Subject: Single-use chip for live-cell imaging

Hello,

Our lab kits need a two-channel microfluidic cell culture chip. Cells grow in two separate channels under flowing medium while an inverted microscope watches from below. We expect to use 20,000 a year, each used once and delivered sterile in its own pouch. The price should stay under 6 euros a chip, tooling apart.

The chip sits in an open slide holder that takes 75 to 76.2 by 25 to 26 mm. The rocker's lid leaves 12 mm of height. Our objectives are corrected for 0.17 mm cover glass, so the cells must lie within 0.25 mm of the chip's lowest face. We scan the middle 25 by 12 mm, often in fluorescence, and both channels must lie in that strip.

Each channel should offer at least 50 mm² to grow on and take no more than 35 µl to fill. Water at 1 ml/min and room temperature should give 0.3 to 0.8 Pa of shear in the middle of the growth surface. Filling is by 200 µl pipette tips, 0.9 mm across at the end.

Some users run the chip open overnight on a rocker, 10 degrees each way, with 200 µl of medium per channel. It mustn't spill or dry out. Others connect a pump that reaches 345 mbar. Their fittings are 1/4-28 UNF flat-bottom, for a port 7 mm deep, with a ferrule up to 5.2 mm across on 1.59 mm tube. The nuts are tight after 4 to 6 turns. Our bracket holds the four tubes upright at 43 by 13 mm centres, within 0.5 mm. Connecting mustn't trap air or push medium over the chip. A port should bear 200 N mm.

People lift the chip with gloves on, away from the optics and the liquid, and may squeeze it with 50 N. They must be able to tell its ends apart. It works at 15 to 37 °C and gets wiped with 70% ethanol.

Regards,
Laboratory products

The designer's answer:

**What the brief fixes**

The holder fixes the outline, the bracket fixes the four port centres, and the fittings fix the thread and a flat floor 7 mm down. Height, optics and liquid handling remain to be balanced.

Three loads matter. The pump puts 345 mbar on the channel walls. A nut at 200 N mm pushes on its seat with about 200 / (0.2 × 6.35) = 157 N. A hand squeezes the chip with 50 N. The rocker adds no real load, but it sets the flow: 43 mm × sin 10° gives 7.5 mm of head, or 73 Pa.

**A thin floor under a stiff plate**

The cells must lie within 0.25 mm of the lowest face, and no moulding fills a floor that thin over the whole chip. So the chip is two pieces: a stiff body with grooves in its underside, and a film that closes them. The film is 0.19 mm thick, close to the cover glass that the objectives expect.

A glass coverslip would suit the optics better, but it needs glue beside the cells. A flat body with channels cut out of an adhesive spacer adds a third piece and has the same fault. A film of the body's own resin bonds by heat alone.

Both pieces are COC. It is clear, fluoresces weakly and bears ethanol. Polystyrene is cheaper but glows more under short wavelengths, and acrylic can craze in ethanol.

**Sizing the channels**

The path between two ports is 43.7 mm long. A width of 1.5 mm gives 66 mm² of floor. Shear in a wide, shallow channel is 6ηQ/(wh²), so 0.3 to 0.8 Pa asks for a height between 0.47 and 0.29 mm. At 0.375 mm the formula gives 0.47 Pa, and the side walls raise the middle to nearly 0.6 Pa. Each channel holds about 25 µl, or 28 µl with its two pinholes.

Straight channels at the ports' 13 mm pitch would span 14.5 mm and leave the 12 mm scan strip. The middle runs therefore stand 9 mm apart, which makes 10.5 mm over both, and bend outward to the ports. They stay straight for 31 mm.

The film spans only 1.5 mm over a groove. Its bending stress at 345 mbar is about 0.0345 × (1.5 / 0.19)² / 2 = 1.1 MPa, so the bond matters more than the film's strength. The land between the channels is 7.5 mm wide.

**One port for tip and tube**

Ports in the chip's ends would suit tubes, but not upright pipettes or the bracket. The ports stand upright as round wells, 9.2 mm across at the foot. The thread starts below a 0.5 mm lead-in and ends 6.5 mm below the rim, which leaves 6.6 turns for a nut that needs up to 6. Below it, 0.5 mm of plain 5.5 mm bore centres the ferrule. A radius of 0.15 mm at its foot leaves a flat seat 5.2 mm across.

A pinhole leads from the middle of the seat to the channel. It is 1 mm wide at the mouth, which leaves the tube's end a land of 0.3 mm all round. It narrows to 0.8 mm, so a 0.9 mm tip wedges before it reaches the film.

**Medium that gives way to a fitting**

A well alone could hold much of the medium, but a fitting screwed into a full well pushes it over the rim. A reservoir above the port has no room: film, plate and port take 9.9 of the 12 mm, and the nut's head needs the space above.

Each well therefore has a reservoir beside it, toward the chip's end, 5 mm deep. A slot 2 mm wide joins them over a sill 4 mm above the well's floor. When a pipette empties the reservoir, the sill keeps a pool over the pinhole, and the primed tube enters liquid instead of air. The pool is at most 123 µl. The reservoir with its slot holds about 143 µl, so it can take what the fitting displaces.

The space between the two reservoirs at each end becomes a pocket for water, which holds about 0.4 ml at a tilt of 10°. It has no way to a channel and moistens the air above the wells. A lid would do more, but it would be another piece and would have to come off for the tubes.

**Somewhere to hold it**

The holder surrounds the long edges, and the outline leaves no room for ears. The grips are upright tabs inside the outline, one at each end, 1.7 mm thick at the root and 1 mm taller than the wells. A gap of 1.2 mm at its foot parts each tab from the reservoirs, so a pinch doesn't press on their 1.1 mm end walls.

With the fingers 4.1 mm above the plate, 50 N bends the tab's root with 205 N mm. That is about 19 MPa, against a resin that breaks from 46 MPa. The corner under the tab has a 0.5 mm radius and is estimated at 26 MPa. With the fingers at the tab's top edge, 8 mm up, the root sees about 37 MPa and that corner about 46 MPa, so it may break. In the window, plate and film together are 2.9 mm thick and see about 8 MPa before the bow adds to it. A 2 mm plate would bow more than twice as far.

One corner of the plate is clipped by 2.5 mm, and the tab there stops short, so the ends can be told apart by eye or by touch.

**Moulding for 6 euros**

Milling the threads, pockets and polished grooves would take many minutes a body and use up the price. At 20,000 a year the body is injection moulded in one shot, threads included. Four threaded pins unscrew once the mould is open. A tap would have to stop too far above the seat.

The outer faces have 1° of draft, both ways from a parting 0.8 mm above the underside, which keeps flash off the bond face. The reservoir floors would be 4.7 mm thick if solid and would sink on that face. They are cored from below to 1.5 mm, and the film closes the dry hollows. These start 3.8 mm beyond the channel ends, so the seal there stays wide.

The film is extruded stock, slit to width and cut to length. At 24 × 71 mm its edges sit about 0.5 mm inside the underside, where they don't catch and peel. Nothing else is bought; fittings and tubes are the customer's.

**From mould to pouch**

1. Mould the body, trim the gate, and gauge threads, slots and groove depth.
2. Cut the film. Wash, dry and anneal both pieces, and treat them with plasma for wetting and cell growth.
3. Lay the body wells down in a nest that backs the plate, lay the film on, press hot and cool under load.
4. Test each channel with air for blockage and leaks.
5. Pack singly and sterilise by gamma rays.

**Check against the brief**

- Outline: met, 76 × 25 mm. The width is at the holder's lower limit, so the moulding tolerance must all lie upward.
- Height: met, 10.9 mm over the tabs.
- Cells within 0.25 mm: met, 0.19 mm. Sharpness with high-aperture objectives and background fluorescence: to be tested.
- Scan strip: met, 10.5 mm over both channels.
- Growth area, fill volume and shear: met by calculation, with 66 mm², 28 µl and 0.5 to 0.6 Pa.
- Pipette filling: to be tested.
- 200 µl on the rocker: to be tested. The low end is estimated to hold 230 µl at 10°, so users can't fill much more.
- Drying overnight: to be tested.
- Port centres, thread, depth and turns: met. A ferrule of the full 5.2 mm just fills the flat seat and has 0.15 mm of play all round, so its seal is to be tested.
- Connecting without air or spills: to be tested. The reservoir must be emptied first.
- 345 mbar: to be tested on the bond.
- 200 N mm on a port: to be tested. The estimate is 23 MPa at the pinhole. The seat may crack from about 400 N mm, so fittings are for fingers only.
- 50 N squeeze: met by calculation in the resin with the fingers 4.1 mm above the plate, but missed at the tabs' top edge. Before release the tabs must become lower, or the relief under them shallower with a larger radius. To be tested on the bond. The chip bows by an estimated 1.5 mm and shouldn't be squeezed during imaging.
- Lifting with gloves: met, by tabs 8 mm high whose outer faces lie 4.1 mm beyond the reservoirs.
- Telling the ends apart: met.
- Temperature and ethanol: met by the resin, which bears ethanol and softens only from about 75 °C, against 37 °C in use.
- Sterile delivery: to be tested on packed chips.
- Price: not costed. Moulding, film, bonding, testing, packing and sterilising must be added up against the 6 euros before release. Two pieces, moulded threads and a bond without glue serve it.

Two trade-offs remain. The sill leaves up to about 51 µl in each reservoir that rocking can't return, so it has to be pipetted out. The slot also interrupts the upper 3 mm of thread, so the thread seals nothing and a badly seated ferrule shows as a reservoir that fills.

design.py (build123d, millimetres) builds the pieces and their assembly, and ends with product, the parts list, where each made piece names the folder of its shop programs. Its other words: bodies: what moves as one, the first standing still; joins: how the copies of a body hold; order: each copy with the way it comes from, and how far; yearly: how many are made in a year; spec: the ratings, loads, sizes and flows of such a product.

FILE: design.py
from build123d import *

# Plate, with the outline of a microscope slide; heights count from its underside
length, width, plate_t = 76, 25, 2.7
corner_clip = 2.5
step_l, step_h = 2, 0.8  # relief under each tab; the mould parts at its height
draft_angle = 1
root_r, rim_r = 0.5, 0.3

# Grip tabs
tab_t, tab_top, tab_corner_r = 1.7, 10.7, 1.5
tab_clip = 1.4  # the tab at the clipped corner stops this far from the long edge, and ends blunt

# Wells: flat-bottom ports, 1/4-28 UNF, for a nut and ferrule on 1/16 inch tube
port_pitch_x, port_pitch_y = 13, 43
thread_d, thread_pitch = 6.35, 0.907  # moulded on cores that unscrew; drawn plain at the major diameter
well_d, lead_in = 9.2, 0.5
well_depth, thread_depth = 7, 6.5  # the floor is the ferrule's seat; the thread runs nearly to it, so that only the ferrule stops the nut
bore_d, seat_r = 5.5, 0.15  # the thread's minor diameter, which centres the ferrule below the thread
pinhole_mouth_d, pinhole_throat_d = 1, 0.8  # leaves a land for the tube's end, and stops a pipette tip short of the film

# Reservoir blocks, from the middle of the plate outward
block_w, block_start, block_end, block_r = 19.6, 20.8, 35.1, 1
blend_r = 2  # from a well into the block's side
pocket_end, pocket_r = 33.9, 1
medium_w, medium_l, medium_shoulder = 3.6, 8.8, 1.5
medium_depth, medium_floor_t = 5, 1.5  # the floor is cored from below, so that it doesn't sink on the bond face
water_w, water_l, water_shoulder, water_nose_w = 6.5, 11.8, 2.5, 3.5
slot_w = 2
slot_depth, sill_t = 3, 1.4  # the sill keeps the well full for a bubble-free connection while a pipette empties the reservoir

# Channels: each holds 28 microlitres with its pinholes
channel_w, channel_pitch, straight_l, bend_r = 1.5, 9, 33, 4
channel_h, channel_r = 0.375, 0.1

# Bottom film: the floor of both channels and the microscope's window
film_t, film_inset = 0.19, 0.5  # of about coverslip thickness, its edges set back so that they don't peel

well_top = plate_t + well_depth
medium_floor = well_top - medium_depth
base_l = length - 2 * step_l
film_w, film_l = width - 2 * film_inset, base_l - 2 * film_inset
port_x, port_y = port_pitch_x / 2, port_pitch_y / 2
sill_end = port_y + thread_d / 2 + sill_t
ports = [(x, y) for x in (-port_x, port_x) for y in (-port_y, port_y)]
port_threads = [{"male": False, "d": thread_d, "pitch": thread_pitch, "from": [x, y, well_top], "to": [x, y, well_top - thread_depth]} for x, y in ports]
mouth_r = thread_d / 2 + lead_in
rim = Plane.XY.offset(well_top)
on_floor = (Align.CENTER, Align.CENTER, Align.MIN)


def edges_at(part, z):
    return part.edges().filter_by(Plane.XY).filter_by_position(Axis.Z, z - 0.01, z + 0.01)


def faces_at(part, z):
    return part.faces().filter_by(Plane.XY).filter_by_position(Axis.Z, z - 0.01, z + 0.01)


def pocket(side, depth):
    """The room of a reservoir, standing on its mouth; side: the corners of half its plan."""
    with BuildPart() as room:
        with BuildSketch() as plan:
            Polygon(*side, *[(-x, y) for x, y in reversed(side)], align=None)
            fillet(plan.vertices().filter_by(lambda corner: corner.Y > port_y), pocket_r)
        extrude(amount=depth)
        draft(room.faces().filter_by(Plane.XY, reverse=True), Plane.XY, draft_angle)
    return room.part


def water_pocket():
    start = pocket_end - water_l
    with BuildPart() as room:
        add(pocket([(water_nose_w / 2, start), (water_w / 2, start + water_shoulder), (water_w / 2, pocket_end)], well_depth))
        fillet(edges_at(room, well_depth), root_r)
    return room.part


def medium_pocket():
    """A medium reservoir with the overflow slot from its well, which runs over a sill."""
    start = pocket_end - medium_l
    with BuildPart() as room:
        add(pocket([(slot_w / 2, port_y), (slot_w / 2, start), (medium_w / 2, start + medium_shoulder), (medium_w / 2, pocket_end)], medium_depth))
        with BuildSketch(Plane.XY.offset(slot_depth)):
            Rectangle(width, 2 * sill_end)
        extrude(amount=medium_depth, mode=Mode.SUBTRACT)
        draft(room.faces(Select.LAST).filter_by(Plane.XZ).sort_by(Axis.Z)[-1], Plane.XY.offset(slot_depth), draft_angle)
        fillet(edges_at(room, medium_depth), root_r)
        fillet(edges_at(room, slot_depth).filter_by(Axis.Y), root_r)
    return room.part


def floor_cores():
    """The hollows under the four medium reservoirs, outside the land that seals the channels."""
    with BuildPart() as cores:
        with BuildSketch():
            with GridLocations(port_pitch_x, sill_end + pocket_end, 2, 2):
                RectangleRounded(medium_w, pocket_end - sill_end, pocket_r)
        extrude(amount=medium_floor - medium_floor_t, taper=draft_angle)
        fillet(cores.edges().group_by(Axis.Z)[-1], root_r)
    return cores.part


def make_body():
    with BuildPart() as body:
        # Plate with its clipped corner, drafted both ways from the parting
        with BuildSketch(Plane.XY.offset(step_h)) as plate:
            Rectangle(width, length)
            chamfer(plate.vertices().group_by(Axis.Y)[0].sort_by(Axis.X)[0], corner_clip)
        extrude(amount=tab_top - step_h, taper=draft_angle)
        with BuildSketch(Plane.XY.offset(step_h)):
            add(plate.sketch_local)
            Rectangle(width, base_l, mode=Mode.INTERSECT)
        extrude(amount=-step_h, taper=draft_angle)
        fillet(edges_at(body, step_h).filter_by(Axis.X).sort_by(Axis.Y)[1:-1], root_r)

        # A grip tab stays standing at each end
        with BuildSketch(Plane.XY.offset(plate_t)):
            Rectangle(2 * width, length - 2 * tab_t)
            with Locations((-width / 2, -length / 2)):
                Rectangle(2 * tab_clip, width)
        extrude(amount=tab_top, taper=-draft_angle, mode=Mode.SUBTRACT)
        fillet(edges_at(body, tab_top).filter_by(lambda edge: abs(edge.center().X) > width / 2 - tab_clip), tab_corner_r)

        # At each end two well bosses and their reservoir block
        with BuildSketch(Plane.XY.offset(plate_t)) as block:
            with Locations((0, block_start)):
                Rectangle(block_w, block_end - block_start, align=(Align.CENTER, Align.MIN))
            with Locations((-port_x, port_y), (port_x, port_y)):
                Circle(well_d / 2)
            corners = block.vertices().group_by(Axis.Y)
            fillet(corners[0] + corners[-1], block_r)
            fillet(block.vertices().filter_by_position(Axis.Y, port_y + blend_r, sill_end), blend_r)
            mirror(about=Plane.XZ)
        extrude(amount=well_depth, taper=draft_angle)
        fillet(edges_at(body, well_top), rim_r)
        deck = faces_at(body, plate_t)[0]
        fillet([edge for foot in deck.inner_wires() for edge in foot.edges()] + deck.outer_wire().edges().filter_by(Axis.X), root_r)

        # At each end two medium reservoirs, and between them one for water, with no way to a channel
        with Locations(-rim), PolarLocations(0, 2):
            add(water_pocket(), mode=Mode.SUBTRACT)
            with GridLocations(port_pitch_x, 0, 2, 1):
                add(medium_pocket(), mode=Mode.SUBTRACT)
        fillet([edge for top in faces_at(body, well_top) for mouth in top.inner_wires() for edge in mouth.edges()], rim_r)
        add(floor_cores(), mode=Mode.SUBTRACT)

        # Channel grooves in the underside
        with BuildSketch():
            with BuildLine(mode=Mode.PRIVATE) as path:
                FilletPolyline((port_x, -port_y), (channel_pitch / 2, -straight_l / 2), (channel_pitch / 2, straight_l / 2), (port_x, port_y), radius=bend_r)
            SlotArc(path.wire(), channel_w)
            mirror(about=Plane.YZ)
        extrude(amount=channel_h, taper=draft_angle, mode=Mode.SUBTRACT)
        fillet(edges_at(body, channel_h), channel_r)

        # Well bores with their thread and lead-in, and the pinholes
        with Locations(Plane.XY.offset(plate_t)), Locations(*ports):
            Cylinder(bore_d / 2, well_depth, align=on_floor, mode=Mode.SUBTRACT)
        fillet(body.edges(Select.LAST).group_by(Axis.Z)[0], seat_r)
        with Locations(rim), Locations(*ports):
            Hole(thread_d / 2, thread_depth)
            Cone(0, mouth_r, mouth_r, align=(Align.CENTER, Align.CENTER, Align.MAX), mode=Mode.SUBTRACT)
        with Locations(Plane.XY.offset(channel_h)), Locations(*ports):
            Cone(pinhole_throat_d / 2, pinhole_mouth_d / 2, plate_t - channel_h, align=on_floor, mode=Mode.SUBTRACT)
    return body.part


def make_bottom_film():
    with BuildPart() as film:
        with BuildSketch():
            Rectangle(film_w, film_l)
        extrude(amount=film_t)
    return film.part


if __name__ == "__main__":
    assembly = Compound(children=[
        Location((0, 0, film_t)) * make_body(),  # Body-1
        Location((0, 0, 0)) * make_bottom_film(),  # Bottom film-1
    ])

working_bar = 0.345  # line pressure, the range of the pump that feeds it; a channel itself drops 1.3 mbar at 1 ml/min
weight_n, pinch_n = 0.08, 50  # empty; a hand's firm pinch across both tabs
seat_z, rim_z = film_t + plate_t, film_t + well_top
nut_turn = 5 * 360  # from the first thread until the ferrule is tight on its seat
tip_travel = well_depth + 1
port_mouth = [-port_x, -port_y, rim_z]
reservoir_mouth = [-port_x, medium_l / 2 - pocket_end, rim_z]
grip_z = 7  # middle of a fingertip on a tab
tilt_lift = 13  # 10 degrees, with 230 microlitres a channel at most, which the low well and reservoir then hold
tab_face = [0, -length / 2, grip_z]

product = {
    "name": "Two-channel microfluidic cell culture chip",
    "yearly": 20000,
    "pieces": {
        "Body": {"folder": "body", "material": "COC", "finish": "clear", "threads": port_threads},
        "Bottom film": {"folder": "bottom_film", "material": "COC", "finish": "clear"},
    },
    "bodies": {"chip": ["Body-1", "Bottom film-1"]},
    "joins": [["Bottom film-1", "Body-1", "weld"]],  # a thermal bond over the whole face in a hot press, with no melt seam
    "order": [{"put": ["Body-1"]}, {"put": ["Bottom film-1"], "from": [0, 0, -1], "travel": 10}],
    "spec": {
        "size": [width, length, film_t + tab_top],
        "grams": 8,
        "mates": [["Body-1", "1/4-28 port"]],
        "wetted": ["Body-1", "Bottom film-1"],
        "meets": ["water", "ethanol"],
        "range_c": [15, 37],
        "bar": working_bar,
        "loads": [{"in": "Body-1", "bar": working_bar},
                  *[{"on": "Body-1", "newtons": pinch_n, "way": [0, -end, 0], "at": [0, end * length / 2, grip_z]} for end in (-1, 1)]],
        "flows": [{"of": "water", "bar": working_bar, "in": [x, port_y, seat_z - 0.2], "out": [x, -port_y, seat_z - 0.2], "bore": channel_h} for x in (-port_x, port_x)],
        "acts": [
            {"act": "lift", "mate": "bench", "from": 0, "to": 30, "grip": "Body-1", "at": tab_face,
             "by": ["weight"], "curve": [[0, weight_n], [30, weight_n]], "source": "worked"},
            {"act": "seat pipette tip in pinhole", "mate": "tip 200", "from": 0, "to": tip_travel, "at": port_mouth, "hold": "Body-1",
             "by": ["the tip's end wedging in the pinhole's cone"], "curve": [[0, 0], [tip_travel - 0.2, 0], [tip_travel, 1.5]], "source": "estimate: the hand sets the force"},
            {"act": "withdraw pipette tip", "mate": "tip 200", "from": tip_travel, "to": 0, "at": port_mouth, "hold": "Body-1",
             "by": ["friction in the pinhole's cone"], "curve": [[tip_travel, 0.15], [tip_travel - 0.2, 0], [0, 0]], "source": "worked"},
            {"act": "pipette into reservoir", "mate": "tip 200", "from": 0, "to": medium_depth - 1, "at": reservoir_mouth, "hold": "Body-1",
             "by": ["surface tension"], "curve": [[0, 0], [medium_depth - 1, -0.0003]], "source": "worked"},
            {"act": "tilt by raising one tab", "mate": "bench", "from": 0, "to": tilt_lift, "grip": "Body-1", "at": tab_face,
             "by": ["weight"], "curve": [[0, weight_n / 2], [tilt_lift, weight_n / 2]], "source": "worked"},
            {"act": "fitting nut", "mate": "1/4-28 fitting", "from": 0, "to": nut_turn, "at": port_mouth, "hold": "Body-1",
             "by": ["thread friction", "the ferrule on the well's floor"], "curve": [[0, 5], [nut_turn - 90, 8], [nut_turn, 150]], "source": "estimate: finger tight"},
            {"act": "fitting nut open", "mate": "1/4-28 fitting", "from": nut_turn, "to": 0, "at": port_mouth, "hold": "Body-1",
             "by": ["thread friction", "the ferrule on the well's floor"], "curve": [[nut_turn, 100], [nut_turn - 90, 8], [0, 5]], "source": "estimate: two thirds of closing"},
        ],
    },
}
